**Kick-off: wall-climbing inspection robot with a camera arm**

Inspection contractors photograph bridge piers, towers and façades from ropes or lifts. They want a small robot that climbs the face and takes the pictures. They order one or two at a time, often with a sensor of their own, so details change between orders. Plan for 60 a year.

**Climbing**
- Dry concrete, tile, glass and painted steel, vertical, on any heading. At a friction of 0.6, keep at least a quarter in hand against slipping.
- Cross steps of 1.5 mm between tiles or plates.
- At least 5 m/min.
- Half an hour's running per charge at a mean of 400 W. Supply is 21.6 V nominal, to suit customers' chargers. The battery is changed on site without tools.

**Seeing**
- The camera looks squarely at the wall from at least 240 mm, at least 120 mm ahead of the base. Customers' lenses are C-mount.
- Allow 0.2 kg for a second sensor beside the camera.
- Map obstacles over the half circle ahead, and notice the wall's edge before the robot crosses it.

**Safety**
- A safety rope is always attached, by a karabiner of 10 mm stock. Its attachment takes 1,500 N in every direction.
- The camera end takes 100 N toward the wall and 150 N from the front.
- On a stop command or a lost radio link, the robot stands still and stays on the wall.

**Handling and weather**
- One person carries it. At most 7.5 kg, and 600 × 260 × 480 mm with everything fitted, for the transport case.
- Outdoor work in showers and concrete dust.

We assemble and test in our own shop, which has printers, a lathe and a small mill. Within reach are foundries, plastics and rubber moulders, laminators, sheet-metal and machining shops, spring makers, foam converters, painters and board assemblers.

---

**What holds it up**

At the 7.5 kg limit the robot weighs 74 N, so at a friction of 0.6 its driven wheels must press on the wall with at least 123 N. Magnets fail on concrete, tile and glass. Propeller thrust works on any face, but 123 N through a disc as wide as the 260 mm limit needs 123^1.5 / √(2 × 1.2 × 0.053) = 3.8 kW. The brief allows 400 W. That leaves suction under the base.

I choose 20 kPa, held by a relief valve, because 18 kPa would leave the grip just short at the worst heading. The seal's rolling diaphragm encloses about 133 × 241 mm with rounded corners, 0.031 m², which gives 620 N. Four springs that press the seal to the wall take back about 31 N.

A foam lip fixed to the base would have to follow every unevenness by its own squeeze. A frame that seals by a close fit in a groove could jam with dust. So the lip sits on a printed frame that floats loosely on four guide screws, 4 mm out and 1.5 mm in, and a silicone diaphragm, 0.5 mm thick in its roll, joins it to the chassis. This seal rolls instead of rubbing. The lip's facing, which drags on the wall, is a slippery knit. The lip is soft sponge with a ramp on each edge for climbing steps.

The blower is a bought 700 W vacuum motor: 28 kPa shut, 36 L/s open. At 20 kPa, air enters a leak at about 183 m/s, so 80 mm², with the jet contracted to 0.6 of that, passes some 8.8 L/s. On a straight blower curve 21.2 kPa remains there, and the filter takes about 1 kPa of it.

**Driving without sliding**

Tracks would spread the load, but they scrub in turns. With 589 N on 200 mm of tread, turning takes 0.6 × 589 × 0.2 / 4 = 18 N m. That is 98 N per track at 180 mm spacing, or 3.9 N m at a 40 mm radius, before any climbing. Two driven wheels and a castor turn on the spot for far less.

The axle is at the tail and the castor at the nose. About 390 N of the suction bears on the driven wheels with the castor at its worst swing. I estimate the centre of mass 89 mm ahead of the axle and 97 mm off the wall. Tail-up, the wheels then hold about 2.8 times the weight.

Pointing across the wall is worse, because the castor takes no side force and the weight also twists the robot. Each wheel sees about 33 N sideways and 32 N along its tread, 46 N together. The upper wheel keeps 160 N of load, which is 96 N of grip. Scaled up to slipping, that is about 1.7 times the weight. With the nose some 30° below level it falls to about 1.6, or 1.4 with the extra sensor.

A wheel pulls hardest with the robot at 45°, (33 + 32) × 0.71 = 46 N, or 1.8 N m at its 40 mm radius, and I allow about 2.1 with the lip's drag. The worm gearmotor is rated at 3 N m, and its worm is the brake. At 21.6 V it turns at 29 rpm, which is 7.2 m/min.

Suction load must not pass through the gearbox. Each stainless axle therefore runs in two ball bearings, 15 mm apart, in a milled aluminium mount. The lower wheel's 230 N puts about 510 N on the outer bearing, a 6802 with a static rating of roughly 1 kN.

**A plate that would bow**

The chassis is a 3 mm aluminium plate, and also the roof of the suction chamber. Alone, 154 mm wide over 230 mm between castor and axle, it would bow about 3.8 mm under 589 N and use up the skirt's inward float. Two 6 × 15 mm bars on edge bring that to about 0.4 mm.

The motor mounts are the frame's strong points. They stand dowelled on the plate, carry the boom's mast on top and the rope anchor behind. The rope pulls at the tail, so a robot that loses suction hangs the way it works. At 1,500 N straight back, the 10 × 25 mm anchor bar spans 108 mm and sees 40 N m. Across its M8 hole that is 143 N/mm², against about 240 for 6061-T6.

**Carrying the camera**

A pivoting arm would aim the camera, but the robot already turns on the spot. The joint would have to hold 100 N at about 340 mm, or 34 N m, which is eleven times a wheel motor's rating. The boom is fixed.

Its skins could carry the load, but printed nylon is some forty times softer than aluminium. So two 2.5 mm aluminium spars do the work inside thin covers:
- With 100 N on the head, the spars see 35 N m at their foot, about 90 N/mm² across the upper screw holes.
- With 150 N from the front, they see 15 N m behind the head, where they are about 16 mm deep: 67 N/mm².
- 5052-H32 yields at about 160 N/mm². Both inside corners are R15.

A slot through the boom serves as the carrying grip. The camera's window ring stands about 270 mm off the wall, and its axis 137 mm ahead of the base.

The laser scanner could go on top of the head, but it would look over most obstacles. I put it in a slot in the base's top, with its beam 154 mm off the wall and about 250° of view. A front camera looks for lower things. Infrared sensors at the front corners meet the wall about 50 mm ahead of the seal. Behind the tail they would stand outside the bail and take the knocks, so none looks aft. Instead, the controller lets the robot back over at most four fifths of the way it has last come straight ahead, less 60 mm that its wheels need behind them in a turn.

**Sixty a year, with changes**

Moulds for the large covers would need slides for their laps and bosses, and would fix details that customers change. Sintered nylon needs no draft and no tools. It takes 2.5 mm walls, 0.4 mm of play at the joints and heat-set inserts for screws that are undone. The shells are painted.

Brackets, spars, tray and chassis are laser-cut aluminium, folded where needed. Bearing seats are milled or turned. The tyre is moulded onto a grooved, knurled hub. Diaphragm and lip need simple moulds, because neither section can be cut from sheet. Flat seals are cut from foam.

**Power, air and wires**

The pack holds 216 Wh and slides in from the tail between the mast's legs. The blower's current goes straight from its dock. The main board only sets the speed, and without pulses the blower runs at full power, so a dead board leaves the robot on the wall. A stop or a lost link drops the wheels' relay, and the worms hold.

The head's cables run between grip lining and spars, then down the mast and under its web. A fan in the column's back feeds filtered air into the bay from under a rain hood.

**Building and servicing**

Bars, drives, castor and blower go onto the chassis first, then the battery cradle, rope anchor and mast. The lower shell, boards and scanner follow, then the upper shell, boom and head. What wears most goes on last, from outside: skirt, filters and wheels. A wheel drops out once the bail, its fender and one screw are off.

**Check against the brief**

- Size: met, 530 × 232 × 419 mm with rope eye and bail.
- Mass: 6.6 kg estimated; to be weighed.
- Grip: about 1.4 standing still at the worst heading with the extra sensor. Backing uphill there, the lip's drag adds about 7 N per wheel. At 18 kPa, with 530 N, that would leave about 1.2 and narrowly miss the 1.25 asked. At 20 kPa, 620 − 31 = 589 N gives 1.2 × 589 / 530 = 1.3, still a thin margin, and in that case it slips below about 15 kPa. The higher suction takes more power and allows only some 80 mm² of leak. All this is by hand and is to be tested.
- Steps of 1.5 mm: missed by this sum when backing across the wall. The castor carries about 200 N, so its 20 mm rollers need 200 × 5.3 / 8.5 = 125 N to climb one. The upper wheel must then pull 62 + 7 + 32 = 101 N on 96 N of grip. The castor needs larger rollers or less load; then steps are to be tested. Deep joints can leak more than the blower supplies, and then only the rope protects. This stays open: what joints must the robot cross? The lip meets each twice, so 40 mm² may stay open at either place.
- Speed: met, 6.0 m/min even at 18 V.
- Running time: 216 / 400 gives 32 minutes to empty. The robot is called down at a fifth of its charge, after 26 minutes, so the half hour is missed if that reserve is kept. The 400 W mean is itself to be tested, at 20 kPa. Half an hour above the reserve takes 200 / 0.8 = 250 Wh, a larger and heavier pack that costs grip: does the buyer want it, or are 26 minutes enough? The model below has the 216 Wh pack, and must not be released before this is settled.
- Supply voltage and tool-free battery change: met, with 6 × 3.6 = 21.6 V and two thumb screws. Whether the pack's socket suits the customers' chargers is to be asked.
- Camera: met, about 270 mm off the wall, 137 mm ahead, C-mount.
- Second sensor: its 0.2 kg is counted in the grip. Two M3 inserts in the head's right flank, 24 mm apart, take its bracket, and screws keep the dust out of them until then. Bracket and lead depend on the customer's sensor and are made for each order.
- Mapping: met at 154 mm off the wall, with 250° for the 180° asked, but missed for lower obstacles. The front camera sits in a recess and sees less than the half circle, so low sensors at the sides must be added.
- Wall's edge: to be tested. In reverse no sensor looks aft, so the robot is kept on wall that it has just crossed. After 500 mm ahead by its encoders it may back 0.8 × 500 − 60 = 340 mm; if the wheels slip by a tenth to its harm both ways, that is 450 mm ahead and 374 mm back, which leaves 76 mm. In a turn on the spot the lip's rear corners stay within 81 mm of the axle's middle and the treads within 100 mm. That is 47 mm further back than the lip's tail, so once switched on, the robot must come 60 mm ahead before it turns. The front sensors have checked 97 mm on each side.
- Rope: the eye's 20 mm opening takes the karabiner. Sideways pulls also twist the anchor's screws, so a 1,500 N proof pull in each direction is to be done.
- Head loads: the spars' straight sections stay under 60% of yield. Their inside corners see more, an estimated 125 N/mm² at the foot, so spars, mast and printed head are to be tested.
- Stop and lost link: provided for; to be tested. Without a link the robot can't be called down, and from a fifth of its charge it holds for only 43 / 400 h, or 6 minutes: its recovery must be settled with the buyer.
- Showers and dust: foam seals, hood and filters are there; to be tested. A shower also wets the wall, and below a friction of about 0.4 the robot slips at the worst heading: must it stay up then?

design.py (build123d, millimetres) builds the pieces and their assembly, and ends with product, the parts list, where each made piece names the folder of its shop programs. Its other words: bodies: what moves as one, the first standing still; joins: how the copies of a body hold; joints: a tree, each at 0 in the pose drawn; holds_by: the pair that keeps a setting, or hand, or load; lifted: off the floor for this move; stops: copies that meet at the end of a range; rolls: how it runs on the floor; springs: their two ends; cables: drawn only; order: each copy with the way it comes from, and how far; show: about six seconds of the product at work; along: threaded on before the wire is fixed; slings: cloth or cord fast to two bodies; yearly: how many are made in a year; spec: the ratings, loads, sizes and flows of such a product; drives: what moves each axis; tools: tool points with their payload. Part 1 of 5:

FILE: design.py
"""Wall-climbing inspection robot: a suction base on two driven wheels, a lidar, and a camera head on a fixed boom.

It drives toward -y; its left flank is +x; the lidar's axis is x = y = 0.
"""
import functools
import math

from build123d import *


# Shells
WALL = 2.5
HALF, FRONT, REAR = 110, -123, 184  # the base's plan
BOW_R, CORNER_R, TAIL_R = 391, 52, 8  # its bowed front, front corners and rear corners
BELLY_Z, CHINE_Z, CHINE_IN = 19, 35, 9.5  # the chamfer under the walls
LEDGE_IN = 20  # the ledge that lies on the chassis
SEAM = [(118, 91), (150, 86), (172, 71), (187, 45)]  # (y, z): level ahead of the first point, then down behind the wheel
SEAM_GAP, LAP_DEPTH, LAP_WALL, LAP_PLAY = 0.5, 4, 1.6, 0.4
ARCH = [(36, 18), (54, 29), (66, 31), (84, 26), (101, 4)]  # (y, z) of the cut-out ahead of each fender
FENDER_Z, FENDER_END = 4, 174
FENDER_AHEAD = 3  # across the tread, the fender's wall stands so far ahead of the arch
FENDER_SEAM = 29.5  # each fender is a piece of its own, parted behind the bail; it comes off for a change of wheels
TONGUE_T, TONGUE_Y, TONGUE_Z, FENDER_SCREW, FENDER_SCREW_SUNK = 5, (98, 167), (22.5, 45), (160, 34), 0.8  # its tongue inside the shell's wall
WELL_X, WELL_Y, WELL_WALL, WELL_PLAY, WELL_FOOT, WHEEL_KEY_D = 74.5, 28, 2, 2.5, (66, 160), 12  # closed wheel housings
# The dome, row by row: z, half width, front, fullness of the nose, where the tail starts to fall, rear, z at the rear
DOME = [
    (92, 113, -127, 2.8, 116, 188, 44),
    (99, 107, -120, 2.8, 114, 185, 64),
    (106, 100, -111, 2.7, 112, 181, 81),
    (113, 93, -101, 2.4, 110, 175, 95),
    (120, 87, -91, 2.1, 108, 166, 107),
    (128, 83, -84, 2, 104, 153, 118),
    (138, 77, -76, 2, 96, 138, 130),
    (149, 72, -68, 2, 86, 121, 143),
    (160, 67, -61, 2, 72, 103, 157),
    (170, 63, -57, 2, 58, 87, 169),
    (184, 58, -51, 2, 44, 67, 184),
]
NOSE_Y = {92: -58, 99: -54, 106: -46, 113: -30, 120: -10, 128: 0, 138: 2, 149: 4, 160: 5, 170: 6, 184: 7}  # where each row's nose runs into its flank
CAP_Z = DOME[-1][0]
# The orange liner: z, radius and y of the centre, at its lower rim, the slot's floor, the slot's roof and its upper rim
LINER = [(128, 82.5, 0), (140, 68, 0), (162, 56, 4), (170, 62.5, 6)]
MOUTH_BACK, MOUTH_R = (66, 50), 8  # y of the liner's back at its lower and upper rim
SLOT_BACK, SLOT_R = (51, 46), 9
LINER_PLAY, LINER_WALL = 0.4, 2
LINER_SCREWS = [(s * x, y) for x, y in ((46, -40), (56, 30)) for s in (1, -1)]
EYE_Z, EYE_D, EYE_CONE_D, EYE_DEPTH = 66.5, 21.2, 31, 6  # the front camera's recess
EDGE_SENSOR_AT, EDGE_SENSOR_OUT, EDGE_SENSOR_DOWN = (91, -100, 26), 12, 40
EDGE_SENSOR_D, EDGE_SENSOR_L, SCALLOP_D = 16, 16, 20
LEDGE_SCREWS, LEDGE_RIB_L = [(s * x, y) for x, y in ((46, -96), (86, 25)) for s in (1, -1)], 30  # each boss is the end of a rib from the wall
POSTS = [(s * x, y, 86.5) for x, y in ((70, -107), (98, 44)) for s in (1, -1)]  # hollow: the screws that join the shells go up inside them
POST_D, POST_BORE, POST_SEAT, POST_RECESS_D, POST_RECESS_Z = 10, 7, 3, 15, 33
SHELL_ROLL, UPPER_SHELL_TIP = 45, 7  # how the shells lie in the powder printer
CLINCH_HOLE, CLINCH_D, CLINCH_H = 5.4, 7.9, 2  # M4 clinch nuts
INSERT_D, INSERT_L, INSERT_HOLE_L, BOSS_D = 4, 5, 8, 9  # M3 heat-set inserts
M25_CLEAR, M3_CLEAR, M3_WIDE, M4_CLEAR, M6_CLEAR, M8_CLEAR = 2.9, 3.4, 4, 4.5, 6.6, 8.5  # wide: for long patterns in printed pieces
POCKET_Y, POCKET_HALF, POCKET_Z, POCKET_SCREW_X, POCKET_SCREW_SUNK = 154, 52, 60.5, 36, 2  # the pocket in the tail that the battery is changed through
DOOR_SIZE, DOOR_T, DOOR_Z, DOOR_SCREW_X, DOOR_BOSS_D, DOOR_PAD_T, DOOR_PAD_ROOM = (103, 52), 2, 87, 45, 8, 5, 3.5  # a cap over the pack's tail
DOOR_R, DOOR_EDGE_R, DOOR_PAD_SIZE, DOOR_POCKET = 5, 3, (64, 38), (9.5, 18)
SEAM_TAPE_W, SEAM_TAPE_T = 2, 0.8
LIDAR_SEAL, EYE_SEAL, EYE_SEAL_ROOM = (77, 88, 5), (20, 28, 5), 3.5  # foam rings: bore, outside, thickness
ANTENNA_AT, ANTENNA_TIP, ANTENNA_D, SMA_D, SMA_NUT_T = (72, 166, 97), 329, 14, 6.35, 2

# Boom
BOOM_FOOT, BOOM_TIP = (64, 50), (-232, 26.5)  # (y, half width) at the column's front and at the head
BOOM_BACK, BOOM_BACK_R, BOOM_EDGE_R = 121, 14, 2.5
BOOM_TOP_Z, KNUCKLE_Z, KNUCKLE_Y = 417, 342, -200
UNDER_Z, UNDER_SLOPE = 227.5, 30.5  # where the underside leaves the column, and how steeply
OVER_Y, OVER_SLOPE = -201, 27.5  # where the back leaves the level top
GRIP_UNDER = ((-192, 14.5), (51, 30))  # (y, half width) at both ends of the slot, in the underside
GRIP_OVER = ((-168, 14), (138, 35))  # and in the back
GRIP_LIP = 1.1
GRIP_SCREWS_Y, GRIP_SCREW_IN = (-110, 20), 12  # where the liner is screwed to the spars
FLANK_T, FLANK_IN, FLANK_REAR, FLANK_FOOT, FLANK_FOOT_SLOPE = 1.5, 3.7, 104.5, (67, 188.5), 37  # the side panels
FLANK_LEDGE, FLANK_SEAT = 6, 2  # how far in the ledge under them reaches, and its thickening
FLANK_TAPE_W, FLANK_TAPE_T = 2, 0.5  # it holds and seals the side panels
NOSE_TAPE_W, NOSE_TAPE_T, NOSE_TAPE_HALF = 4, 2.5, 26.5  # in the gap between head and boom
BOOM_SEAMS, GLUE_LINE, UNDERSIDE_TIP, BARREL_GAP = (72, 92), 0.15, 10, 1.5
COLUMN_BACK, CONTROLS_Z, SWITCH_X, SWITCH_HOLE, STOP_X, STOP_HOLE, STOP_TRAVEL = BOOM_BACK - 1, 218, 19, 23, -17, 16.2, 4  # main switch and stop button in the column's back
GUARD_BORE, GUARD_WALL, GUARD_H, GUARD_DRAIN = 27, 2, 8, 4  # a collar round the main switch, higher than its rocker
INTAKE_Z, INTAKE_SIZE, INTAKE_FILTER_T, INTAKE_FILTER_ROOM, FAN_PAD_T = 177, 42, 5, 4, 10  # the bay's air comes in under them, far from the wall and the exhaust
HOOD_DEPTH, HOOD_WALL, HOOD_LEDGE, HOOD_SCREW_X = 18, 1.6, 2, 27

# Head
HEAD_Y, HEAD_R, HEAD_TOP, HEAD_SEAM, HEAD_BOTTOM = -260, 37, 419, 291, 278
LOBE_Y, LOBE_R, LOBE_TOP = -203, 28, 341
HEAD_CHAMFER, RIM_TAPER, WAIST_R = 3, 1.5, 6
RIM_FLOOR, RIM_BOSS_D, RIM_SCREWS = 3.5, 7.2, [(23.5, -232), (-23.5, -232)]
BARREL_SCREWS, BULKHEAD_T, RECESS_PLAY = [(7, 404), (-7, 404)], 2, 0.4  # (x, z); the carrier stands in a recess of the barrel
RING_H, RING_SUNK, GLASS_T, O_RING_CORD, O_RING_ROOM = 7, 1, 2, 1.5, 1.15
# Aperture rings: y, outside, window, bezel height, screw circle, screws, first screw's angle
LENS_RING, RANGE_RING = (HEAD_Y, 64, 48, 2.5, 56, 3, 90), (LOBE_Y, 46, 28, 0, 37, 2, 0)
LIGHT_D, LIGHT_BORE, LIGHT_Z, LIGHT_LED_R, LIGHT_LEDS, BOARD_T = 64, 32, HEAD_BOTTOM + RIM_FLOOR, 19, 6, 1.6  # ring light, close behind the window
LENS_HOOD, RING_LAND = (25, 31, 4), 0.8  # foam from the lens to the window: bore, outside, thickness; the lands at both ends of the ring's flare
CAMERA_W, CAMERA_Z, CAMERA_L, LENS_D, LENS_L = 29, 332, 42, 29, 50  # 29 mm machine-vision camera with a C-mount lens
CAMERA_SCREWS = [(x, z) for z in (352, 370) for x in (8, -8)]
SENSOR_MOUNT_Z, SENSOR_PAD = (330, 354), 0.5  # a second sensor's bracket is screwed to two pads on the barrel's right flank

# Frame
CHASSIS_Z, CHASSIS_T, CHASSIS_IN, CHASSIS_REAR, CHASSIS_WAIST = 16, 3, 18, 183, (77, 34)  # waist: half width, and the y where it starts
DECK = CHASSIS_Z + CHASSIS_T
RAIL_X, RAIL_Y, RAIL_W, RAIL_H, RAIL_SCREWS_Y = 68, (-86, 110), 6, 15, (-76, -20, 40, 78, 104)
RAIL_SCREWS = [(s * RAIL_X, y) for y in RAIL_SCREWS_Y for s in (1, -1)]
ANCHOR_Y, ANCHOR_T, ANCHOR_H, ANCHOR_SCREW_OFF = 168, 10, 25, 7  # the bar that leads the rope's pull into both motor mounts
MAST_T, MAST_HALF, MAST_Y, MAST_REAR, MAST_TOP, MAST_FOOT_Y, MAST_FOOT_X = 3, 41, 68, 106, 222, (81, 142), 63
MAST_WEB_Z, MAST_WINDOW, MAST_WINDOWS_Z = 124, (44, 34), (152, 197)  # the battery and the looms pass under the web
SPAR_T, SPAR_FOOT, SPAR_TIP, SPAR_REAR, SPAR_IN, SPAR_BENDS = 2.5, 185, -226, 101.5, 7, (70, -199)
SPAR_CORNER_R, SPAR_INSIDE_R = 3, 15  # outer corners; the inside ones at neck and heel, which carry the head
SPAR_SCREWS = [(y, z) for y in (82, 95) for z in (192, 215)]
CARRIER_T, CARRIER_HALF, CARRIER_Y, CARRIER_Z = 3, 19.5, (HEAD_Y + CAMERA_W / 2 + BULKHEAD_T, -207), (346, 411)
CARRIER_SCREWS = [(-215, 355), (-215, 379), (-215, 403)]
CARRIER_CABLE_Z, CARRIER_WINDOW, CARRIER_WINDOW_R = 390, (14, 18), 4  # a moulded USB plug passes through it
BAIL_T, BAIL_H, BAIL_IN, BAIL_Y, BAIL_PIVOT = 5, 34, 111, 186, (106, 37)
BAIL_BOSS_D, BAIL_HOLE_D, BAIL_PAD_D, BAIL_INSERT_D, ROPE_SLEEVE_D = 24, 18, 28, 7, 20

# Wheel drives. Their pieces are drawn from the gearbox's face: z outward, the motor toward -x
AXLE_Y, WHEEL_D, WHEEL_W, HUB_D, DRIVE_X = 130, 80, 20, 68, 50
GEARBOX_L, GEARBOX_W, GEARBOX_H, GEARBOX_END, MOTOR_D, MOTOR_L, ENCODER_L = 58, 40, 36, 18, 36, 57, 12
SHAFT_D, SHAFT_FLAT, SHAFT_L = 8, 7, 15
GEARBOX_SCREWS = [(x, y) for x in (-35, 13) for y in (-15, 15)]
MOUNT_FRONT, MOUNT_H, MOUNT_T, MOUNT_SCREWS, MOUNT_DOWELS = -57, 42, 8, (-44, 7), (-52, -22)
MOUNT_NECK, MOUNT_TAIL_H = (17, 26), 26  # where it narrows to the tail that carries the rope anchor
DOWEL_D, DOWEL_L, DOWEL_DEPTH, DOWEL_CLEAR = 3, 8, 5, 3.1
SNOUT_D, SNOUT_L, MOUNT_BORE, KEY_WAY_D, SNOUT_SEAL = 30, 24.5, 19, 6, (36, 40, 4)
INNER_BEARING, INNER_BEARING_Z, OUTER_BEARING, OUTER_BEARING_Z = (12, 21, 5), 4, (15, 24, 5), 19  # 6801 and 6802
CIRCLIP_D, CIRCLIP_SLOT, CIRCLIP_T = 11.5, 1.1, 1  # DIN 471 12 x 1
AXLE_START, AXLE_WAIST_D, AXLE_SHOULDER_D, SET_SCREW_Z = 1.5, 14.6, 17.5, 12.5
FLANGE_D, FLANGE_T, HUB_Z, PILOT_D, PILOT_L = 30, 5, 30, 12, 2  # the wheel comes off its pilot and pins in 2 mm, and drops out
DRIVE_PIN_D, DRIVE_PIN_L, DRIVE_PINS = 4, 6, [(0, 11), (0, -11)]
HUB_T, HUB_RIM, HUB_HOLES = 6, 4, (6, 11, 44)  # holes: count, diameter, circle
RIM_GROOVES_Z, RIM_GROOVE_W, RIM_GROOVE_DEPTH, TYRE_EDGE_R = (4, 13), 3, 1.5, 2

# Castor and glides
CASTOR_Y, TRAIL, ROLLER_D, ROLLER_X = -100, 6, 20, (3.5, 10)
FORK_D, FORK_W, FORK_Z, FORK_FLATS_Z, FORK_COLLAR_D = 22, 6, (5, 21), 21.3, 11
SWIVEL_BEARING, SWIVEL_Z, SPACER_BORE, SPACER_L, ROLLER_BEARING = (8, 19, 6), 23, 8.2, 8, (4, 13, 5)  # 698 and 624
HOUSING_L, HOUSING_W, HOUSING_D, HOUSING_H, HOUSING_BORE = 62, 16, 25, 24, 16.5
HOUSING_WELL, HOUSING_SCREW_X, HOUSING_SCREW_Y = (42, 3.5), 26, 4
PIN_D, PIN_END, CLIP_GROOVE, CLIP_T = 6, 12, 3.2, 0.6  # DIN 6799 3.2
GLIDE_AT, GLIDE_D, GLIDE_H, GLIDE_DOME = (81, -63), 22, 12, 7

# Skirt. Places across it are insets from its outline
SKIRT_HALF, SKIRT_Y, SKIRT_R, FLOAT_OUT, FLOAT_IN = 77, (-79, 183), (48, 34), 4, 1.5  # at work the foam gives 1.3, which is the middle of the float
SEAL_W, SEAL_H, SEAL_RUNS, SEAL_RISE, SEAL_LEAN, FACING_T = 14, 7.5, (4, 6), 3, 0.25, 0.5  # runs: of the outer and the inner ramp
FRAME_T, FRAME_RIM, FRAME_TOP, STRUT_W = 2, 6.5, 12, 8
INNER_RIM, STRUT_T, STRUT_DEEP_IN = 4, 3, 28  # the struts pass under the clamp ring, and are as deep as the outer rim inside its screws
DIAPHRAGM_T, DIAPHRAGM_ROOM, DIAPHRAGM_IN, ROLL_T, ROLL_AT, ROLL_R = 1, 1.2, 17, 0.5, (10.5, 13.5), 3.1  # it rolls 4.5 inside the lip's land, so the suction presses the lip on
BEAD_W, BEAD_H, BEAD_GROOVE = 1.5, 2.5, (0.5, 2)  # the diaphragm's inner rim; its groove: room on each side, depth
CHAMBER_Z, CHAMBER_IN, CHAMBER_SCREW_IN = 12.5, (13.8, 19), 22
CHAMBER_SCREWS_Y, CHAMBER_END_SCREW_X, CHAMBER_CORNER_SCREWS = (-10, 30, 70, 114), 22, ((50, -46), (53.5, 155))  # no span along the bead is over 45
CHAMBER_SCREWS = [(s * x, y) for s in (1, -1) for x, y in (
    *[(SKIRT_HALF - CHAMBER_SCREW_IN, y) for y in CHAMBER_SCREWS_Y], *CHAMBER_CORNER_SCREWS, (CHAMBER_END_SCREW_X, SKIRT_Y[0] + CHAMBER_SCREW_IN), (CHAMBER_END_SCREW_X, SKIRT_Y[1] - CHAMBER_SCREW_IN))]
GUIDES, GUIDE_D, GUIDE_L, GUIDE_THREAD, GUIDE_HEAD, LUG_D = [(s * 40, y) for y in (14, 82) for s in (1, -1)], 4, 8, 4, (7, 3), 12
SPRINGS = [(s * x, y) for x, y in ((51.5, -29.5), (30, 154)) for s in (1, -1)]
SPRING_D, SPRING_WIRE, SPRING_COILS, SPRING_FREE, SPRING_FITTED, CUP_DEPTH = 9, 0.7, 5, 19, CHASSIS_Z - SEAL_H, 3

# Blower, filter and relief valve
BLOWER_Y, BLOWER_D, BLOWER_L, BLOWER_EYE, BLOWER_LEADS_Z = -34, 55, 68, 28, 96
SEAT_BORE, SEAT_T, SEAT_ROOM = 48, 3, 2  # it lies between two foam rings
CAN_R, CAN_WALL, CAN_FLOOR, CAN_HEADROOM, CAN_NOTCHES = 37, 2, (29, 32), 5, {1: 2.6, -1: 8}  # notches for its leads: side, width
BLOWER_Z = CAN_FLOOR[1] + SEAT_ROOM
CAN_TOP = BLOWER_Z + BLOWER_L + SEAT_ROOM + CAN_HEADROOM
LID_SCREWS = [(x, BLOWER_Y + y) for x in (28.5, -28.5) for y in (28.5, -28.5)]
FILTER_Y, FILTER_SIZE, FILTER_R, FILTER_Z, FILTER_SQUEEZE = -24, (80, 50), 22, (10, 24), 0.8  # its flange is squeezed against the chassis
FILTER_FRAME, PLEAT_PITCH, PLEAT_GAP = 2, 2.5, 0.8
GASKET_W, GASKET_T, GASKET_ROOM = 4, 3, 2
MESH_T, MESH_LAP, MESH_SLOT, MESH_PITCH, MESH_SCREWS = 1, 3, 2.5, 4, [(48.5, -17), (-48.5, -17)]
PLENUM_SCREWS = [(s * 41, y) for y in (-48, 0) for s in (1, -1)]
EXHAUST_X, EXHAUST_Y, DUCT_Z = (78, 87), (-50, -6), (39, 53)  # the air leaves through the chassis, on both sides of the skirt
VALVE_Y, VALVE_THREAD, VALVE_AF, VALVE_NUT_T = 104, 16, 22, 4
SNORKEL_HALF, SNORKEL_Y, SNORKEL_WALL = 13.3, (89, 163), 1.5  # the valve stands in the cradle's keel, and draws its air from behind the tail
SNORKEL_FLAT_Y, SNORKEL_FLAT_H, SNORKEL_MOUTHS_X = 150, 7.7, (11, 34)  # under the rope anchor and out through the shell, on both sides of the rope eye
PRESSURE_Y, PRESSURE_SCREWS = (36, 66), (-10, 10)

# Supply and boards
CELL_PITCH, CELLS_IN_ROW, PACK_FRONT, PACK_NOSE, PACK_TAIL = 21.5, 6, 22, 17, 8  # two layers of 21700 cells lie across; the nose holds socket, fuse and protection board, the tail the grips
BATTERY_HALF, BATTERY_Y, BATTERY_Z, BATTERY_PLAY = 37, (PACK_FRONT, PACK_FRONT + PACK_NOSE + CELLS_IN_ROW * CELL_PITCH + PACK_TAIL), (64, 110), 0.6
DOCK_Y, DOCK_Z, DOCK_SCREWS, DOCK_BODY, DOCK_NOSE, DOCK_FLANGE_T = 18, 89, (-17, 17), (14, 24, 12), (10, 20, 12), 2  # body and nose: width, height, length
CRADLE_BOX_END, CRADLE_RIBS_Y, CRADLE_RIB_T, CRADLE_WEB_T, CRADLE_FOOT_T, CRADLE_LEG_X, CRADLE_TOP_X, KEEL_Y = 66, (28, 58), 3, 2, 3.5, 59, 46, 140
TROUGH_X, TROUGH_Y, TROUGH_Z, TROUGH_GAP = 58, (54, 62), (94, 112), 8  # the looms are tied into a trough on each side
PEDESTAL_Z, PEDESTAL_T = 117.5, 2
LIDAR_D, LIDAR_FLANGE_D, LIDAR_H, LIDAR_BASE_H = 75, 80, 41, 22.5
LIDAR_SCREWS = [(x, y) for x in (-28, 28) for y in (-20, 20)]
STANDOFF_M, STANDOFF_L, STANDOFF_AF, STANDOFF_DEPTH = 3, 40, 5.5, 8
TRAY_Z, TRAY_T, TRAY_HALF, TRAY_Y, TRAY_UPRIGHT = DECK + STANDOFF_L, 2.5, 103, (-84, 14), (-90, 18, 83)  # upright: y, half width, top
TRAY_POSTS, TRAY_BOSSES = [(s * x, y) for x, y in ((58, -78), (82, 6)) for s in (1, -1)], [(46, -1), (-46, -1)]
EYE_SCREWS = [(10, 76), (-10, 76)]
BOARD_LIFT, BOARD_STUD, BOARD_SOCKET = 6, 6, 4.5  # male-female standoffs
BOARD_AT, BOARD_SIZE = Location((71, -34, TRAY_Z + TRAY_T + BOARD_LIFT), 90), (96, 64)
BOARD_HOLES = [(x, y) for x in (-44, 44) for y in (-28, 28)]
COMPUTER_AT, COMPUTER_SIZE = Location((-70, -41.5, TRAY_Z + TRAY_T + BOARD_LIFT), 90), (85, 56)  # its USB sockets look aft, with 35 mm clear for the plugs
COMPUTER_HOLES, USB_Y, USB_Z = [(x, y) for x in (-39, 19) for y in (-24.5, 24.5)], (1, 19), (5.5, 13.5)
MODULE_AT, MODULE_SCREWS = (112, 86), (-21, 21)  # the radio on the mast: (y, z), and y of its screws from there
FAN_S, FAN_T, FAN_P, FAN_HOLE, FAN_BORE, FAN_HUB, FAN_BLADES, FAN_ARMS, FAN_ARM = 40, 10, 32, 3.4, 37.6, 22, 7, 3, 1.8
PLUGS = {"battery": (27, 27), "stop": (42.5, 17.5), "left motor": (43, -11), "right motor": (-1, 27), "fan": (14.5, 27), "head": (-19, 27), "computer": (-36, 17.5), "throttle": (32, -27.5), "pack": (19.5, -14.4),
         "left edge": (22, -27), "left pressure": (11, -27), "right pressure": (-22, -27), "right edge": (-33, -27)}  # on the main board, from its middle
LIGHT_PLUG, RANGE_PLUG = (-11, 21.5), (10.5, 21.5)  # on the ring light, from its middle


# Outer bodies, from which the shells are cut

def plan(inset=0.0, tail=None):
    """The base seen from above, drawn in by inset (at the rear by tail, if that differs)."""
    rear = REAR - (inset if tail is None else tail)
    with BuildSketch() as outline:
        with Locations((0, FRONT + BOW_R)):
            Circle(BOW_R - inset)
        with Locations((0, rear)):
            Rectangle(2 * (HALF - inset), 2 * REAR, align=(Align.CENTER, Align.MAX), mode=Mode.INTERSECT)
        fillet(outline.vertices().filter_by(lambda v: v.Y < 0 and abs(v.X) > 1), CORNER_R - inset)
        fillet(outline.vertices().filter_by(lambda v: v.Y > 0), max(TAIL_R - inset, 2))
    return outline.sketch


def prism(sketch, low, high):
    return extrude(Pos(0, 0, low) * sketch, amount=high - low, dir=(0, 0, 1), mode=Mode.PRIVATE)


def across(sketch, half=2 * HALF):
    """A side profile, drawn in (y, z), run right across the robot."""
    return extrude(Plane.YZ.offset(-half) * sketch, amount=2 * half, dir=(1, 0, 0), mode=Mode.PRIVATE)


def dome_ring(z, half, front, full, fall, rear, rear_z):
    """Control points of one row of the dome, from the middle of the tail round to it again."""
    nose, run, drop = NOSE_Y[z], rear - fall, z - rear_z
    side = [(half / 2, rear, rear_z), (half - 14, rear, rear_z), (half - 4, rear, rear_z), (half, rear - 0.04 * run, z - 0.85 * drop), (half, rear - 0.16 * run, z - 0.5 * drop),
            (half, rear - 0.5 * run, z - 0.12 * drop), (half, fall, z), (half, (2 * fall + nose) / 3, z), (half, nose + 20, z)]
    for k in range(6):
        turn, swell = math.radians(15 * k), 1.012 if k else 1
        side.append((swell * half * math.cos(turn) ** (2 / full), nose + swell * (front - nose) * math.sin(turn) ** (2 / full), z))
    return [Vector(p) for p in ((0, rear, rear_z), *side, (0, front - 0.5, z), *((-x, y, h) for x, y, h in reversed(side)))]


def closed_curve(points):
    return Wire([Edge.make_bspline(points, list(range(len(points) + 1)), 3, periodic=True)])


@functools.cache
def dome(inset=0.0):
    """The base's top, closed below by upright walls that stand outside the plan."""
    net = [dome_ring(*row) for row in DOME]
    rings = []
    for k, ring in enumerate(net):
        below, above = net[max(k - 1, 0)], net[min(k + 1, len(net) - 1)]
        outward = [(above[i] - below[i]).cross(ring[(i + 1) % len(ring)] - ring[i - 1]).normalized() for i in range(len(ring))]
        rings.append([p - n * inset for p, n in zip(ring, outward)])
    rings[-1] = [Vector(p.X, p.Y, CAP_Z - inset) for p in rings[-1]]
    wires = [closed_curve(ring) for ring in rings]
    foot = closed_curve([Vector(p.X, p.Y, 0) for p in rings[0]])
    return Solid(Shell([*Shell.make_loft(wires).faces(), *Shell.make_loft([foot, wires[0]], True).faces(), Face(foot), Face(wires[-1])]))


@functools.cache
def under_seam(lift=0.0):
    """All that lies below the seam of the two shells."""
    curve = [(y, z + lift) for y, z in SEAM]
    with BuildSketch() as side:
        with BuildLine():
            Spline(*curve, tangents=((1, 0), (0.35, -1)))
            Polyline(curve[-1], (curve[-1][0], -1), (FRONT - 5, -1), (FRONT - 5, curve[0][1]), curve[0])
        make_face()
    return across(side.sketch)


def mouth(play=0.0):
    """Side profile of the opening that the orange liner fills."""
    low, high = LINER[0][0], LINER[-1][0] + play
    with BuildSketch() as side:
        Polygon((FRONT, low), (MOUTH_BACK[0] + play, low), (MOUTH_BACK[1] + play, high), (FRONT, high), align=None)
        fillet(side.vertices().filter_by(lambda v: v.X > 0), MOUTH_R + play)
    return side.sketch


def boom_half(y):
    """Half the boom's width at y."""
    return BOOM_FOOT[1] + (BOOM_TIP[1] - BOOM_FOOT[1]) * (y - BOOM_FOOT[0]) / (BOOM_TIP[0] - BOOM_FOOT[0])


def spar_place(side, y, z):
    """On the inner face of a spar, between its bends; z looks outward."""
    run, fall = SPAR_BENDS[0] - SPAR_BENDS[1], MAST_HALF - CARRIER_HALF
    return Plane((side * (CARRIER_HALF + fall * (y - SPAR_BENDS[1]) / run), y, z), x_dir=(0, 0, 1), z_dir=(side * run, -fall, 0))


def under_z(y, inset=0.0):
    slope = math.radians(UNDER_SLOPE)
    return UNDER_Z + (BOOM_FOOT[0] - y) * math.tan(slope) + inset / math.cos(slope)


def over_z(y, inset=0.0):
    slope = math.radians(OVER_SLOPE)
    return BOOM_TOP_Z - (y - OVER_Y) * math.tan(slope) - inset / math.cos(slope)


def boom_side(inset, front, foot):
    """The boom seen from the side, drawn in by inset; it starts at y = front and ends at z = foot."""
    column, back, knuckle = BOOM_FOOT[0] + inset, BOOM_BACK - inset, KNUCKLE_Y - inset
    crest = OVER_Y - inset * math.tan(math.radians(OVER_SLOPE / 2))
    rounded = {(column, under_z(column, inset)): 20 + inset, (knuckle, under_z(knuckle, inset)): 8 + inset, (crest, BOOM_TOP_Z - inset): 30 - inset, (back, over_z(back, inset)): 18 - inset}
    elbow, arch, top, nape = rounded
    with BuildSketch() as side:
        Polygon((column, foot), (back, foot), nape, top, (front, top[1]), (front, KNUCKLE_Z + inset), (knuckle, KNUCKLE_Z + inset), arch, elbow, align=None)
        for corner, radius in rounded.items():
            fillet(side.vertices().sort_by_distance((*corner, 0))[0], radius)
    return side.sketch


def creases(shape):
    """The edges at which two faces meet at an angle."""
    beside = {e: [f for f in shape.faces() if e in f.edges()] for e in shape.edges()}
    return [e for e, pair in beside.items() if len(pair) == 2 and pair[0].normal_at(e @ 0.5).get_angle(pair[1].normal_at(e @ 0.5)) > 10]


def boom_plan(inset, sides, front):
    """The boom seen from above, from y = front to the column's back."""
    back = COLUMN_BACK - inset
    with BuildSketch() as above:
        Polygon(*[(s * (boom_half(y) - inset - sides), y) for s, y in ((1, front), (1, back), (-1, back), (-1, front))], align=None)
        fillet(above.vertices().group_by(Axis.Y)[-1], BOOM_BACK_R - inset)
    return above.sketch


@functools.cache
def boom_body(inset=0.0, sides=0.0):
    """The boom, drawn in by inset, and at its flanks by so much more as sides says."""
    front = BOOM_TIP[0] - inset
    with BuildPart() as boom:
        with BuildSketch():
            add(boom_plan(inset, sides, front - 5))
        extrude(amount=BOOM_TOP_Z + 5)
        add(across(boom_side(inset, front, LINER[0][0] - inset)), mode=Mode.INTERSECT)
        if inset < BOOM_EDGE_R - 1:
            ends = [boom.faces().sort_by(Axis.Y)[0], boom.faces().sort_by(Axis.Z)[0], boom.faces().filter_by(Axis.Z).sort_by(Axis.Z)[1]]
            fillet([e for e in creases(boom.part) if not any(e in f.edges() for f in ends)], BOOM_EDGE_R - inset)
    return boom.part


@functools.cache
def grip(grow=0.0):
    """The slot through the boom."""
    outlines = []
    for ends, height, out in ((GRIP_UNDER, under_z, -4), (GRIP_OVER, over_z, -4)):
        (top, top_r), (low, low_r) = [(Vector(0, y, height(y, out)), r) for y, r in ends]
        length = (low - top).length
        centres, lean = (top_r, length - low_r), math.asin((low_r - top_r) / (length - top_r - low_r))
        a, b = [(c - (r + grow) * math.sin(lean), (r + grow) * math.cos(lean)) for c, r in zip(centres, (top_r, low_r))]
        with BuildSketch(Plane(top, x_dir=low - top, z_dir=(low - top).cross(Vector(-1, 0, 0)))) as outline:
            with BuildLine():
                Line(a, b)
                ThreePointArc(b, (length + grow, 0), (b[0], -b[1]))
                Line((b[0], -b[1]), (a[0], -a[1]))
                ThreePointArc((a[0], -a[1]), (-grow, 0), a)
            make_face()
        outlines.append(outline.sketch.face().outer_wire())
    return Solid.make_loft(outlines, True)


def head_plan(inset=0.0):
    """Barrel and lobe seen from below."""
    with BuildSketch() as outline:
        with Locations(Location((0, HEAD_Y), 90)):
            Circle(HEAD_R - inset)
        with Locations((0, (HEAD_Y + LOBE_Y) / 2)):
            SlotCenterToCenter(LOBE_Y - HEAD_Y, 2 * (LOBE_R - inset), rotation=90)
        fillet(outline.vertices().filter_by(lambda v: HEAD_Y < v.Y < LOBE_Y - 1), WAIST_R + inset)
    return outline.sketch


def edge_sensor_place(side):
    """On the sensor's face, z looking out of it."""
    out, down = math.radians(EDGE_SENSOR_OUT), math.radians(EDGE_SENSOR_DOWN)
    x, y, z = EDGE_SENSOR_AT
    return Plane((side * x, y, z), z_dir=(side * math.sin(out) * math.cos(down), -math.cos(out) * math.cos(down), -math.sin(down)))


UP, DOWN = (Align.CENTER, Align.CENTER, Align.MIN), (Align.CENTER, Align.CENTER, Align.MAX)


def stud(place, d, low, high):
    """A cylinder along a plane's z, from low to high."""
    return Solid.make_cylinder(d / 2, high - low, place.offset(low))


def upright(x, y, z=0.0):
    return Plane((x, y, z))


def flank(side, y, z, x=0.0):
    """A plane whose z looks out of the left (1) or right (-1) flank."""
    return Plane((side * x, y, z), x_dir=(0, 1, 0), z_dir=(side, 0, 0))


def astern(x, z, y=0.0):
    """A plane whose z looks to the rear."""
    return Plane((x, y, z), x_dir=(1, 0, 0), z_dir=(0, 1, 0))


def hanging(x, y, z):
    """A plane whose z looks down."""
    return Plane((x, y, z), x_dir=(1, 0, 0), z_dir=(0, 0, -1))


def block(x, y, z):
    """A box between two values on each axis."""
    return Solid.make_box(abs(x[1] - x[0]), abs(y[1] - y[0]), abs(z[1] - z[0]), Plane((min(x), min(y), min(z))))


def both(x, y):
    return [(x, y), (-x, y)]


def spots(place, points):
    """Where these points of a board lie on the tray."""
    return [(spot.X, spot.Y) for spot in ((place * Pos(point)).position for point in points)]


BOARD_SPOTS, COMPUTER_SPOTS = spots(BOARD_AT, BOARD_HOLES), spots(COMPUTER_AT, COMPUTER_HOLES)


def ring_screws(ring, turn=0):
    """Where an aperture ring's screws stand, from its axis."""
    *_, circle, count, first = ring
    return [(circle / 2 * math.cos(a), circle / 2 * math.sin(a)) for a in (math.radians(first + turn + 360 * k / count) for k in range(count))]


# Mouths of the heat-set inserts, z looking out of each
LEDGE_INSERTS = [hanging(x, y, BELLY_Z) for x, y in LEDGE_SCREWS]
POST_INSERTS = [hanging(*post) for post in POSTS]
DOOR_INSERTS = [astern(x, z, POCKET_Y + DOOR_PAD_ROOM) for x, z in both(DOOR_SCREW_X, DOOR_Z)]
FAN_INSERTS = [astern(s * FAN_P / 2, INTAKE_Z + s * FAN_P / 2, COLUMN_BACK - FAN_PAD_T).reverse() for s in (1, -1)]
HOOD_INSERTS = [astern(x, z, COLUMN_BACK) for x, z in both(HOOD_SCREW_X, INTAKE_Z)]
FENDER_INSERTS = [flank(s, *FENDER_SCREW, HALF - WALL) for s in (1, -1)]
BAIL_INSERTS = [flank(s, *BAIL_PIVOT, HALF - WALL) for s in (1, -1)]
LINER_INSERTS = [hanging(x, y, LINER[0][0]) for x, y in LINER_SCREWS]
BOOM_INSERTS = [spar_place(s, y, over_z(y, GRIP_SCREW_IN)) for s in (1, -1) for y in GRIP_SCREWS_Y]
BARREL_INSERTS = [astern(x, z, CARRIER_Y[0]) for x, z in BARREL_SCREWS] + [hanging(x, y, HEAD_SEAM) for x, y in RIM_SCREWS]
SENSOR_INSERTS = [flank(-1, HEAD_Y, z, HEAD_R + SENSOR_PAD) for z in SENSOR_MOUNT_Z]
LIGHT_SCREWS = ring_screws(LENS_RING)
PLENUM_INSERTS = [hanging(x, y, DECK) for x, y in PLENUM_SCREWS]
LID_INSERTS = [upright(x, y, CAN_TOP) for x, y in LID_SCREWS]
TRAY_INSERTS = [upright(x, y, TRAY_Z) for x, y in TRAY_BOSSES]
PEDESTAL_INSERTS = [upright(x, y, PEDESTAL_Z) for row in CRADLE_RIBS_Y for x, y in both(CRADLE_TOP_X, row)]
DOCK_INSERTS = [astern(0, DOCK_Z + dz, DOCK_Y) for dz in DOCK_SCREWS]
KEEL_INSERTS = [hanging(0, KEEL_Y, DECK)]


# Shells, printed and painted

@functools.cache
def tub(inset=0.0):
    """The base's walls and the chamfer under them."""
    with BuildPart() as body:
        with BuildSketch(Plane.XY.offset(BELLY_Z + inset)):
            add(plan(CHINE_IN + 0.62 * inset, inset))
        with BuildSketch(Plane.XY.offset(CHINE_Z + 0.24 * inset)):
            add(plan(inset))
        loft(ruled=True)
        add(prism(plan(inset), CHINE_Z + 0.24 * inset, CAP_Z))
    return body.part


def insert_holes(places):
    return [stud(place, INSERT_D, -INSERT_HOLE_L, 0) for place in places]


LOWER_SHELL_LAY, UPPER_SHELL_LAY, UNDERSIDE_LAY = Rot(0, SHELL_ROLL, 0), Rot(0, SHELL_ROLL, 0) * Rot(UPPER_SHELL_TIP, 0, 0), Rot(UNDERSIDE_TIP, 0, 0)


def laid(part, lay):
    """The long shells go into the powder printer cornerwise."""
    with BuildPart() as piece:
        with Locations(lay):
            add(part)
    return piece.part


def wheel_arch():
    """The cut-out ahead of each fender, in (y, z)."""
    with BuildSketch() as arch:
        with BuildLine():
            Spline(*ARCH)
            Polyline(ARCH[-1], (ARCH[-1][0], 0), (ARCH[0][0], 0), ARCH[0])
        make_face()
    return arch.sketch


def wheel_housing(grow=0.0):
    """The room round a wheel, in (y, z); it is open below."""
    radius = WHEEL_D / 2 + WELL_PLAY + grow
    with BuildSketch() as room:
        with Locations((AXLE_Y, WHEEL_D / 2)):
            Circle(radius)
            Rectangle(2 * radius, WHEEL_D / 2, align=(Align.CENTER, Align.MAX))
    return room.sketch


def make_left_fender():
    rear, inside = REAR - TAIL_R, HALF - WALL
    with BuildPart() as fender:
        with BuildSketch(Plane.YZ.offset(inside)):
            Polygon((ARCH[2][0], FENDER_SEAM), (ARCH[2][0], FENDER_Z), (FENDER_END - 8, FENDER_Z), (rear, BELLY_Z), (rear, FENDER_SEAM), align=None)
            add(wheel_arch(), mode=Mode.SUBTRACT)
        extrude(amount=WALL, dir=(1, 0, 0))
        # the arch's wall runs on down in front of the tyre, and steps forward to clear it
        for x, ahead in ((inside, 0), (DRIVE_X + HUB_Z + WHEEL_W + WELL_PLAY, FENDER_AHEAD), (SKIRT_HALF + 2, FENDER_AHEAD)):
            with BuildSketch(Plane.YZ.offset(x)):
                with Locations((WALL - ahead, 0)):
                    add(wheel_arch())
                with Locations((-ahead, 0)):
                    add(wheel_arch(), mode=Mode.SUBTRACT)
                with Locations((AXLE_Y - WHEEL_D / 2 - WELL_PLAY + LINER_PLAY, FENDER_Z)):
                    Rectangle(WHEEL_D, WHEEL_D, align=(Align.MIN, Align.MIN), mode=Mode.INTERSECT)
        loft(ruled=True)
        # the tongue: the bail's boss and one screw draw it against the shell's wall
        add(block((inside - TONGUE_T, inside), TONGUE_Y, TONGUE_Z))
        add([stud(FENDER_INSERTS[0], INSERT_D, -TONGUE_T, 0), stud(BAIL_INSERTS[0], BAIL_INSERT_D, -TONGUE_T, 0)], mode=Mode.SUBTRACT)
    return fender.part


def make_right_fender():
    with BuildPart() as fender:
        add(mirror(make_left_fender(), about=Plane.YZ, mode=Mode.PRIVATE))
    return fender.part


def make_lower_shell():
    eye = Plane((0, FRONT, EYE_Z), z_dir=(0, 1, 0))
    with BuildPart() as shell:
        add(tub())
        add(under_seam(), mode=Mode.INTERSECT)
        add(tub(WALL), mode=Mode.SUBTRACT)
        # the opening over the chassis, with room for the castor; the bay's air leaves there
        with BuildSketch():
            add(plan(LEDGE_IN, WALL))
            with Locations((0, CASTOR_Y)):
                Rectangle(HOUSING_L + 2, HOUSING_W + 2)
                Circle(16.5)
        extrude(amount=BELLY_Z + WALL + 0.5, mode=Mode.SUBTRACT)
        add(stud(upright(0, CASTOR_Y), HOUSING_D + 1.4, BELLY_Z, CHINE_Z), mode=Mode.SUBTRACT)
        # hollow posts that the upper shell stands on, and the sockets of the edge sensors
        sockets = [stud(edge_sensor_place(s), SCALLOP_D + 4, -EDGE_SENSOR_L - 2, SCALLOP_D / 2) for s in (1, -1)]
        seats = [stud(upright(x, y), (POST_RECESS_D if y < 0 else POST_D) + 4, BELLY_Z, POST_RECESS_Z + WALL) for x, y, _ in POSTS]
        for boss in sockets + seats:
            add(boss & tub(WALL / 2))
        # arches and wheel housings are walled off from the bay; the wall stands upright above each fender
        fender_y = (ARCH[2][0], REAR - TAIL_R)
        with BuildSketch(mode=Mode.PRIVATE) as behind_fenders:
            with Locations((0, BELLY_Z)):
                Rectangle(2 * HALF, CHINE_Z + 2 - BELLY_Z, align=(Align.CENTER, Align.MIN))
            chamfer(behind_fenders.vertices().group_by(Axis.Y)[0], CHINE_IN)
        outside = tub() + lengthwise(behind_fenders.sketch, *fender_y)
        with BuildSketch(mode=Mode.PRIVATE) as walls:
            add(wheel_housing(WELL_WALL))
            with Locations((0, WALL + 0.3)):
                add(wheel_arch())
            with Locations((WELL_Y, BELLY_Z)):
                Rectangle(REAR - WELL_Y, WALL, align=(Align.MIN, Align.MIN))
        for s in (1, -1):
            add(block((s * WELL_X, s * (HALF - WALL)), fender_y, (0, CHINE_Z + 2)), mode=Mode.SUBTRACT)
            add(block((s * (HALF - WALL), s * HALF), fender_y, (FENDER_SEAM, CHINE_Z + 2)))
            # ahead of it the upright wall runs out into the chamfer
            step = Wire.make_polygon([(s * x, fender_y[0], z) for x, z in ((HALF, CHINE_Z), (HALF, FENDER_SEAM), (HALF - 2 * WALL, FENDER_SEAM))])
            add(Solid.make_loft([Vertex(s * HALF, ARCH[0][0], CHINE_Z), step], True))
            add(across(walls.sketch) & block((s * (WELL_X - WELL_WALL), s * (HALF - WALL / 2)), (WELL_Y, REAR - WALL / 2), (BELLY_Z, CAP_Z)) & outside)
            add(block((s * (WELL_FOOT[0] - 5), s * WELL_X), (WELL_FOOT[1] - 6, WELL_FOOT[1] + 6), (DECK, DECK + 3)))
        for s in (1, -1):
            add(block((s * (HALF - WALL - LINER_PLAY), s * HALF), (fender_y[0], fender_y[1] + LINER_PLAY), (0, FENDER_SEAM)), mode=Mode.SUBTRACT)
            add(across(wheel_housing()) & block((s * WELL_X, s * (HALF - WALL)), (0, REAR), (0, CAP_Z)), mode=Mode.SUBTRACT)
            add(across(wheel_arch()) & block((s * WELL_X, s * (HALF + 1)), (0, REAR), (0, CAP_Z)), mode=Mode.SUBTRACT)
            # the slot that goes down over the drive's snout
            with BuildSketch(flank(s, AXLE_Y, BELLY_Z, WELL_X)):
                SlotCenterToCenter(2 * (WHEEL_D / 2 - BELLY_Z), SNOUT_D + 1, rotation=90)
            extrude(amount=-WELL_WALL, mode=Mode.SUBTRACT)
            # behind the bail: its pad, its boss, the key's way to the wheel screw, and the fender's screw
            add(stud(flank(s, *BAIL_PIVOT), BAIL_PAD_D, HALF, BAIL_IN) & block((0, s * BAIL_IN), fender_y, (FENDER_SEAM, CAP_Z)))
            add([stud(flank(s, *at), d, HALF - WALL, BAIL_IN) for at, d in ((BAIL_PIVOT, M6_CLEAR), ((AXLE_Y, WHEEL_D / 2), WHEEL_KEY_D), (FENDER_SCREW, M3_CLEAR))], mode=Mode.SUBTRACT)
            add(stud(flank(s, *FENDER_SCREW), 6.4, HALF - FENDER_SCREW_SUNK, HALF), mode=Mode.SUBTRACT)
        add([stud(upright(x, y), M3_WIDE, DECK, DECK + 3) for x, y in both(*WELL_FOOT)], mode=Mode.SUBTRACT)
        add(stud(astern(0, BAIL_PIVOT[1]), ROPE_SLEEVE_D + 0.6, ANCHOR_Y, BAIL_Y), mode=Mode.SUBTRACT)
        # the snorkel's mouths
        add([block((s * (SNORKEL_MOUTHS_X[0] - LINER_PLAY), s * (SNORKEL_MOUTHS_X[1] + LINER_PLAY)), (ANCHOR_Y, REAR), (0, DECK + SNORKEL_FLAT_H + LINER_PLAY)) for s in (1, -1)], mode=Mode.SUBTRACT)
        # the front camera's cone
        add(Solid.make_cone(EYE_CONE_D / 2 + WALL, EYE_D / 2 + WALL, EYE_DEPTH, eye.offset(1)))
        add(Solid.make_cone(EYE_CONE_D / 2 + (EYE_CONE_D - EYE_D) / 2 / EYE_DEPTH, EYE_D / 2, EYE_DEPTH + 1, eye.offset(-1)), mode=Mode.SUBTRACT)
        add(stud(eye, EYE_D, 0, 2 * EYE_DEPTH), mode=Mode.SUBTRACT)
        # the edge sensors' seats, and the posts' bores
        for s in (1, -1):
            for d, depth in ((SCALLOP_D, 9), (EDGE_SENSOR_D + 0.3, EDGE_SENSOR_L), (EDGE_SENSOR_D - 6, EDGE_SENSOR_L + 4)):
                add(stud(edge_sensor_place(s), d, -depth, 20), mode=Mode.SUBTRACT)
        for x, y, top in POSTS:
            add(stud(upright(x, y), POST_D, POST_RECESS_Z, top))
            add([stud(upright(x, y), d, 0, z) for d, z in ((POST_BORE, top - POST_SEAT), (M3_WIDE, top))], mode=Mode.SUBTRACT)
        add([stud(upright(x, y), POST_RECESS_D, 0, POST_RECESS_Z) for x, y, _ in POSTS[:2]], mode=Mode.SUBTRACT)  # the front pair opens wide in the chamfer
        # bosses for the chassis, each on a rib that stands on the ledge and runs into the wall
        with BuildSketch(mode=Mode.PRIVATE) as ribs:
            for x, y in LEDGE_SCREWS:
                with Locations(Location((x, y), -90 if y < 0 else 0 if x > 0 else 180)):
                    Circle((BOSS_D + 1) / 2)
                    Rectangle(LEDGE_RIB_L, BOSS_D + 1, align=(Align.MIN, Align.CENTER))
        for rib in prism(ribs.sketch, BELLY_Z, BELLY_Z + INSERT_HOLE_L + 2).solids():
            add(rib & (tub(WALL / 2) + prism(plan(CHASSIS_IN), BELLY_Z, CHINE_Z)))
        add(insert_holes(LEDGE_INSERTS), mode=Mode.SUBTRACT)
    return laid(shell.part, LOWER_SHELL_LAY)


ANCHOR_TOP = (WHEEL_D + ANCHOR_H) / 2
POCKET_SCREWS = both(POCKET_SCREW_X, ANCHOR_Y + ANCHOR_T / 2)

def make_upper_shell():
    antenna, cup = upright(*ANTENNA_AT), ANTENNA_D + 3.5
    with BuildPart() as shell:
        add(dome())
        add(prism(plan(), 0, CAP_Z + 1), mode=Mode.INTERSECT)
        add(under_seam(-LAP_DEPTH), mode=Mode.SUBTRACT)
        add(prism(plan(-2) - plan(WALL + LAP_PLAY), 0, CAP_Z) & under_seam(SEAM_GAP), mode=Mode.SUBTRACT)  # leaves the lap
        # the room inside, less the liner's shelf
        room = dome(WALL) & prism(plan(WALL + LAP_PLAY + LAP_WALL), 1, CAP_Z)
        room -= block((-HALF, HALF), (FRONT, MOUTH_BACK[0] - 4), (LINER[0][0] - WALL, LINER[0][0] + 1))
        add(room, mode=Mode.SUBTRACT)
        for x, y, top in POSTS:
            add(stud(upright(x, y), BOSS_D - 1, top, CAP_Z) & dome(WALL / 2))
        # the antenna stands in a closed cup, which drains to the rear
        add(stud(antenna, cup + 2 * WALL, -12, 0))
        add(stud(antenna, cup + 2 * WALL, 0, 40) & dome(WALL / 2))
        add([stud(antenna, cup, 0, 40), stud(antenna, 11, -20, -WALL)], mode=Mode.SUBTRACT)
        add(stud(antenna, 6.5, -20, 1), mode=Mode.SUBTRACT)  # SMA bulkhead
        # the battery's pocket; its floor is screwed to the rope anchor
        add(block((-POCKET_HALF - WALL, POCKET_HALF + WALL), (POCKET_Y - WALL, REAR - WALL - LAP_PLAY - 1), (POCKET_Z - WALL, CAP_Z)) & dome(WALL / 2))
        add(block((-POCKET_HALF, POCKET_HALF), (POCKET_Y, REAR + 5), (POCKET_Z, CAP_Z)), mode=Mode.SUBTRACT)
        add(block((-BATTERY_HALF - BATTERY_PLAY, BATTERY_HALF + BATTERY_PLAY), (POCKET_Y - WALL, POCKET_Y), (BATTERY_Z[0] - BATTERY_PLAY, BATTERY_Z[1] + BATTERY_PLAY)), mode=Mode.SUBTRACT)
        add([stud(place, DOOR_BOSS_D, -INSERT_HOLE_L - 2, 0) for place in DOOR_INSERTS])
        add([stud(upright(x, y), BOSS_D + 1, ANCHOR_TOP, POCKET_Z) for x, y in POCKET_SCREWS])
        for d, low in ((M3_WIDE, ANCHOR_TOP), (6.6, POCKET_Z - POCKET_SCREW_SUNK)):
            add([stud(upright(x, y), d, low, POCKET_Z) for x, y in POCKET_SCREWS], mode=Mode.SUBTRACT)
        # the liner's opening, and those that the lidar and the mast rise through
        add(across(mouth(LINER_PLAY)), mode=Mode.SUBTRACT)
        add(stud(upright(0, 0), LIDAR_FLANGE_D + 16, PEDESTAL_Z, LINER[0][0] + 2), mode=Mode.SUBTRACT)
        add(block((-MAST_HALF - 1.5, MAST_HALF + 1.5), (MAST_Y - 1, MAST_REAR + 3), (LINER[1][0], CAP_Z + 1)), mode=Mode.SUBTRACT)
        add([stud(upright(x, y), M3_CLEAR, PEDESTAL_Z, LINER[0][0] + 1) for x, y in LINER_SCREWS], mode=Mode.SUBTRACT)
        add(insert_holes(POST_INSERTS + DOOR_INSERTS), mode=Mode.SUBTRACT)
    return laid(shell.part, UPPER_SHELL_LAY)


def d_shape(radius, centre, back):
    """A round nose with straight flanks."""
    with BuildSketch() as outline:
        with BuildLine():
            ThreePointArc((-radius, centre), (0, centre - radius), (radius, centre))
            Polyline((radius, centre), (radius, back), (-radius, back), (-radius, centre))
        make_face()
    return outline.sketch


def make_slot_liner():
    (low, low_r, low_y), (floor, floor_r, floor_y), (roof, roof_r, roof_y), (high, high_r, high_y) = LINER
    with BuildPart() as liner:
        for z, radius, centre in LINER:
            with BuildSketch(Plane.XY.offset(z)):
                add(d_shape(radius, centre, MOUTH_BACK[0] + 5))
        loft(ruled=True)
        # the bevel round the slot's back
        for z, half, back in ((low, low_r - 0.5, MOUTH_BACK[0] + 0.5), ((low + high) / 2, 71.5, sum(MOUTH_BACK) / 2 + 0.5), (high, high_r - 0.3, MOUTH_BACK[1] + 0.5)):
            with BuildSketch(Plane.XY.offset(z)):
                Polygon((half, back), (-half, back), (18 - half, back - 18), (half - 18, back - 18), align=None)
        loft(ruled=True)
        add(across(mouth()), mode=Mode.INTERSECT)
        with BuildSketch(Plane.YZ) as slot:
            Polygon((FRONT, floor), (SLOT_BACK[0], floor), (SLOT_BACK[1], roof), (FRONT, roof), align=None)
            fillet(slot.vertices().filter_by(lambda v: v.X > 0), SLOT_R)
        extrude(amount=HALF, both=True, mode=Mode.SUBTRACT)
        # hollow from below, from above and from behind
        for rows in (((low, low_r - 4, low_y), (floor - LINER_WALL, floor_r - 1.5, floor_y)), ((roof + LINER_WALL, roof_r - 2, roof_y), (high, high_r - 3.5, high_y))):
            for z, radius, centre in rows:
                with BuildSketch(Plane.XY.offset(z)):
                    add(d_shape(radius, centre, SLOT_BACK[1] - 4))
            loft(ruled=True, mode=Mode.SUBTRACT)
        add(block((-roof_r + 2, roof_r - 2), (SLOT_BACK[0] + LINER_WALL, HALF), (low + LINER_WALL, roof - 8)), mode=Mode.SUBTRACT)
        add([stud(upright(x, y), BOSS_D, low, floor - 1) for x, y in LINER_SCREWS])
        add(insert_holes(LINER_INSERTS), mode=Mode.SUBTRACT)
        # the lidar's hole, and the collar that holds its seal
        add(stud(upright(0, 0), LIDAR_SEAL[1] + 2 * LINER_WALL, floor - LINER_WALL - LIDAR_SEAL[2], floor - LINER_WALL))
        add([stud(upright(0, 0), LIDAR_SEAL[1], low, floor - LINER_WALL), stud(upright(0, 0), LIDAR_FLANGE_D + 1.6, low, floor + 1)], mode=Mode.SUBTRACT)
    return liner.part


def flank_outline(play=0.0):
    """A side panel of the boom, in (y, z)."""
    front, rear, (foot_y, foot_z) = BOOM_TIP[0] + BARREL_GAP, FLANK_REAR + play, FLANK_FOOT
    with BuildSketch() as outline:
        add(boom_side(FLANK_IN - play, front - 10 * abs(play), LINER[0][0]))
        with Locations((rear, 0)):
            Rectangle(HALF, 2 * BOOM_TOP_Z, align=(Align.MIN, Align.CENTER), mode=Mode.SUBTRACT)
        with Locations(Location((foot_y, foot_z - play), -FLANK_FOOT_SLOPE)):
            Rectangle(2 * HALF, HALF, align=(Align.CENTER, Align.MAX), mode=Mode.SUBTRACT)
    return outline.sketch


def flank_seat(side):
    """Where that panel lies, flush with the flank."""
    middle = (BOOM_TIP[0] + FLANK_REAR) / 2
    along = Vector(side * (BOOM_FOOT[1] - BOOM_TIP[1]), BOOM_FOOT[0] - BOOM_TIP[0], 0).normalized()
    face = Plane(Vector(side * boom_half(middle), middle, 0) - along * middle, x_dir=along, z_dir=along.cross(Vector(0, 0, 1)))
    return face.offset(-FLANK_T if side > 0 else 0)


def make_boom_flank():
    with BuildPart() as panel:
        with BuildSketch():
            add(flank_outline())
        extrude(amount=FLANK_T)
    return panel.part


@functools.cache
def boom_frame():
    """The band round the boom's side panels, with rebates for them and for the liner, in three pieces: column, underside and back."""
    with BuildPart() as frame:
        add(boom_body())
        add(boom_body(WALL, FLANK_SEAT), mode=Mode.SUBTRACT)
        add(grip(), mode=Mode.SUBTRACT)
        add(grip(LINER_WALL + LINER_PLAY) & boom_body(GRIP_LIP), mode=Mode.SUBTRACT)
        # the lip in the underside ends square, not in a feather edge
        lip = Plane((0, 0, under_z(0, GRIP_LIP / 2)), x_dir=(1, 0, 0), z_dir=(0, math.tan(math.radians(UNDER_SLOPE)), 1))
        extrude(section(grip(0.8), lip, mode=Mode.PRIVATE), amount=2 * WALL, both=True, mode=Mode.SUBTRACT)
        for side in (1, -1):
            with BuildSketch(flank_seat(side).offset(-FLANK_TAPE_T if side > 0 else FLANK_T + FLANK_TAPE_T)):
                add(flank_outline(LINER_PLAY))
            extrude(amount=side * (WALL + FLANK_TAPE_T), dir=flank_seat(side).z_dir, mode=Mode.SUBTRACT)
        # the spars go in through both flanks
        add(across(boom_side(FLANK_LEDGE, BOOM_TIP[0] - 1, SPAR_FOOT - 0.5) & flank_outline(-FLANK_TAPE_W)) & block((-HALF, HALF), (HEAD_Y, SPAR_REAR + 0.5), (CAP_Z, HEAD_TOP)), mode=Mode.SUBTRACT)
        add(stud(upright(0, HEAD_Y), 2 * (HEAD_R + BARREL_GAP), HEAD_SEAM, HEAD_TOP + 5), mode=Mode.SUBTRACT)
        add(block((-HALF, HALF), (BOOM_TIP[0] - 1, BOOM_TIP[0] + BARREL_GAP), (HEAD_SEAM, HEAD_TOP)), mode=Mode.SUBTRACT)
        add(dome().moved(Pos(0, 0, SEAM_GAP)), mode=Mode.SUBTRACT)
        # the band is parted at the foot and at the nape, where adhesive fills the seams
        for y, heights in zip(BOOM_SEAMS, ((LINER[0][0], CAP_Z + 10), (over_z(BOOM_SEAMS[1], 8), BOOM_TOP_Z))):
            add(block((-HALF, HALF), (y, y + GLUE_LINE), heights), mode=Mode.SUBTRACT)
    return frame.solids().sort_by(lambda piece: piece.center().Z)


def make_boom_column():
    switch, intake = astern(SWITCH_X, CONTROLS_Z, COLUMN_BACK), astern(0, INTAKE_Z, COLUMN_BACK)
    with BuildPart() as column:
        add(boom_frame()[0])
        # the main switch's guard, which drains downward
        with BuildSketch(switch):
            Circle(GUARD_BORE / 2 + GUARD_WALL)
            Circle(GUARD_BORE / 2, mode=Mode.SUBTRACT)
            Rectangle(GUARD_DRAIN, GUARD_BORE, align=(Align.CENTER, Align.MIN), mode=Mode.SUBTRACT)
        extrude(amount=GUARD_H)
        add([stud(switch, SWITCH_HOLE, -WALL, 0), stud(astern(STOP_X, CONTROLS_Z, COLUMN_BACK), STOP_HOLE, -WALL, 0)], mode=Mode.SUBTRACT)
        # the fan's throat, with bosses for the fan and the hood
        with BuildSketch(intake):
            Circle(FAN_S / 2 + 1)
        extrude(amount=-FAN_PAD_T)
        add([stud(place, BOSS_D, -FAN_PAD_T, 0) for place in FAN_INSERTS + HOOD_INSERTS])
        add(stud(intake, FAN_BORE, -FAN_PAD_T, 0), mode=Mode.SUBTRACT)
        add(insert_holes(FAN_INSERTS + HOOD_INSERTS), mode=Mode.SUBTRACT)
    return column.part


def make_intake_hood():
    """z = 0 lies on the column. Its mouth, toward +y, faces the wall, so rain doesn't fall in on any heading."""
    outside, room = INTAKE_SIZE + 2 * HOOD_WALL, INTAKE_SIZE - 2 * HOOD_LEDGE
    with BuildPart() as hood:
        with BuildSketch():
            RectangleRounded(outside, outside, 2 + HOOD_WALL)
        extrude(amount=HOOD_DEPTH + HOOD_WALL)
        fillet(hood.edges().group_by(Axis.Z)[-1], 3)
        with BuildSketch():
            SlotCenterToCenter(2 * HOOD_SCREW_X, BOSS_D)
            with Locations(*both(HOOD_SCREW_X, 0)):
                Circle(M3_CLEAR / 2, mode=Mode.SUBTRACT)
        extrude(amount=WALL)
        # the filter's seat, and the room over it
        with BuildSketch():
            RectangleRounded(INTAKE_SIZE, INTAKE_SIZE, 2)
        extrude(amount=INTAKE_FILTER_ROOM, mode=Mode.SUBTRACT)
        add(block((-room / 2, room / 2), (-room / 2, room / 2), (0, HOOD_DEPTH)), mode=Mode.SUBTRACT)
        add(block((-room / 2, room / 2), (0, outside), (INTAKE_FILTER_ROOM + HOOD_WALL, HOOD_DEPTH)), mode=Mode.SUBTRACT)
    return hood.part


def make_boom_underside():
    return laid(boom_frame()[1], UNDERSIDE_LAY)
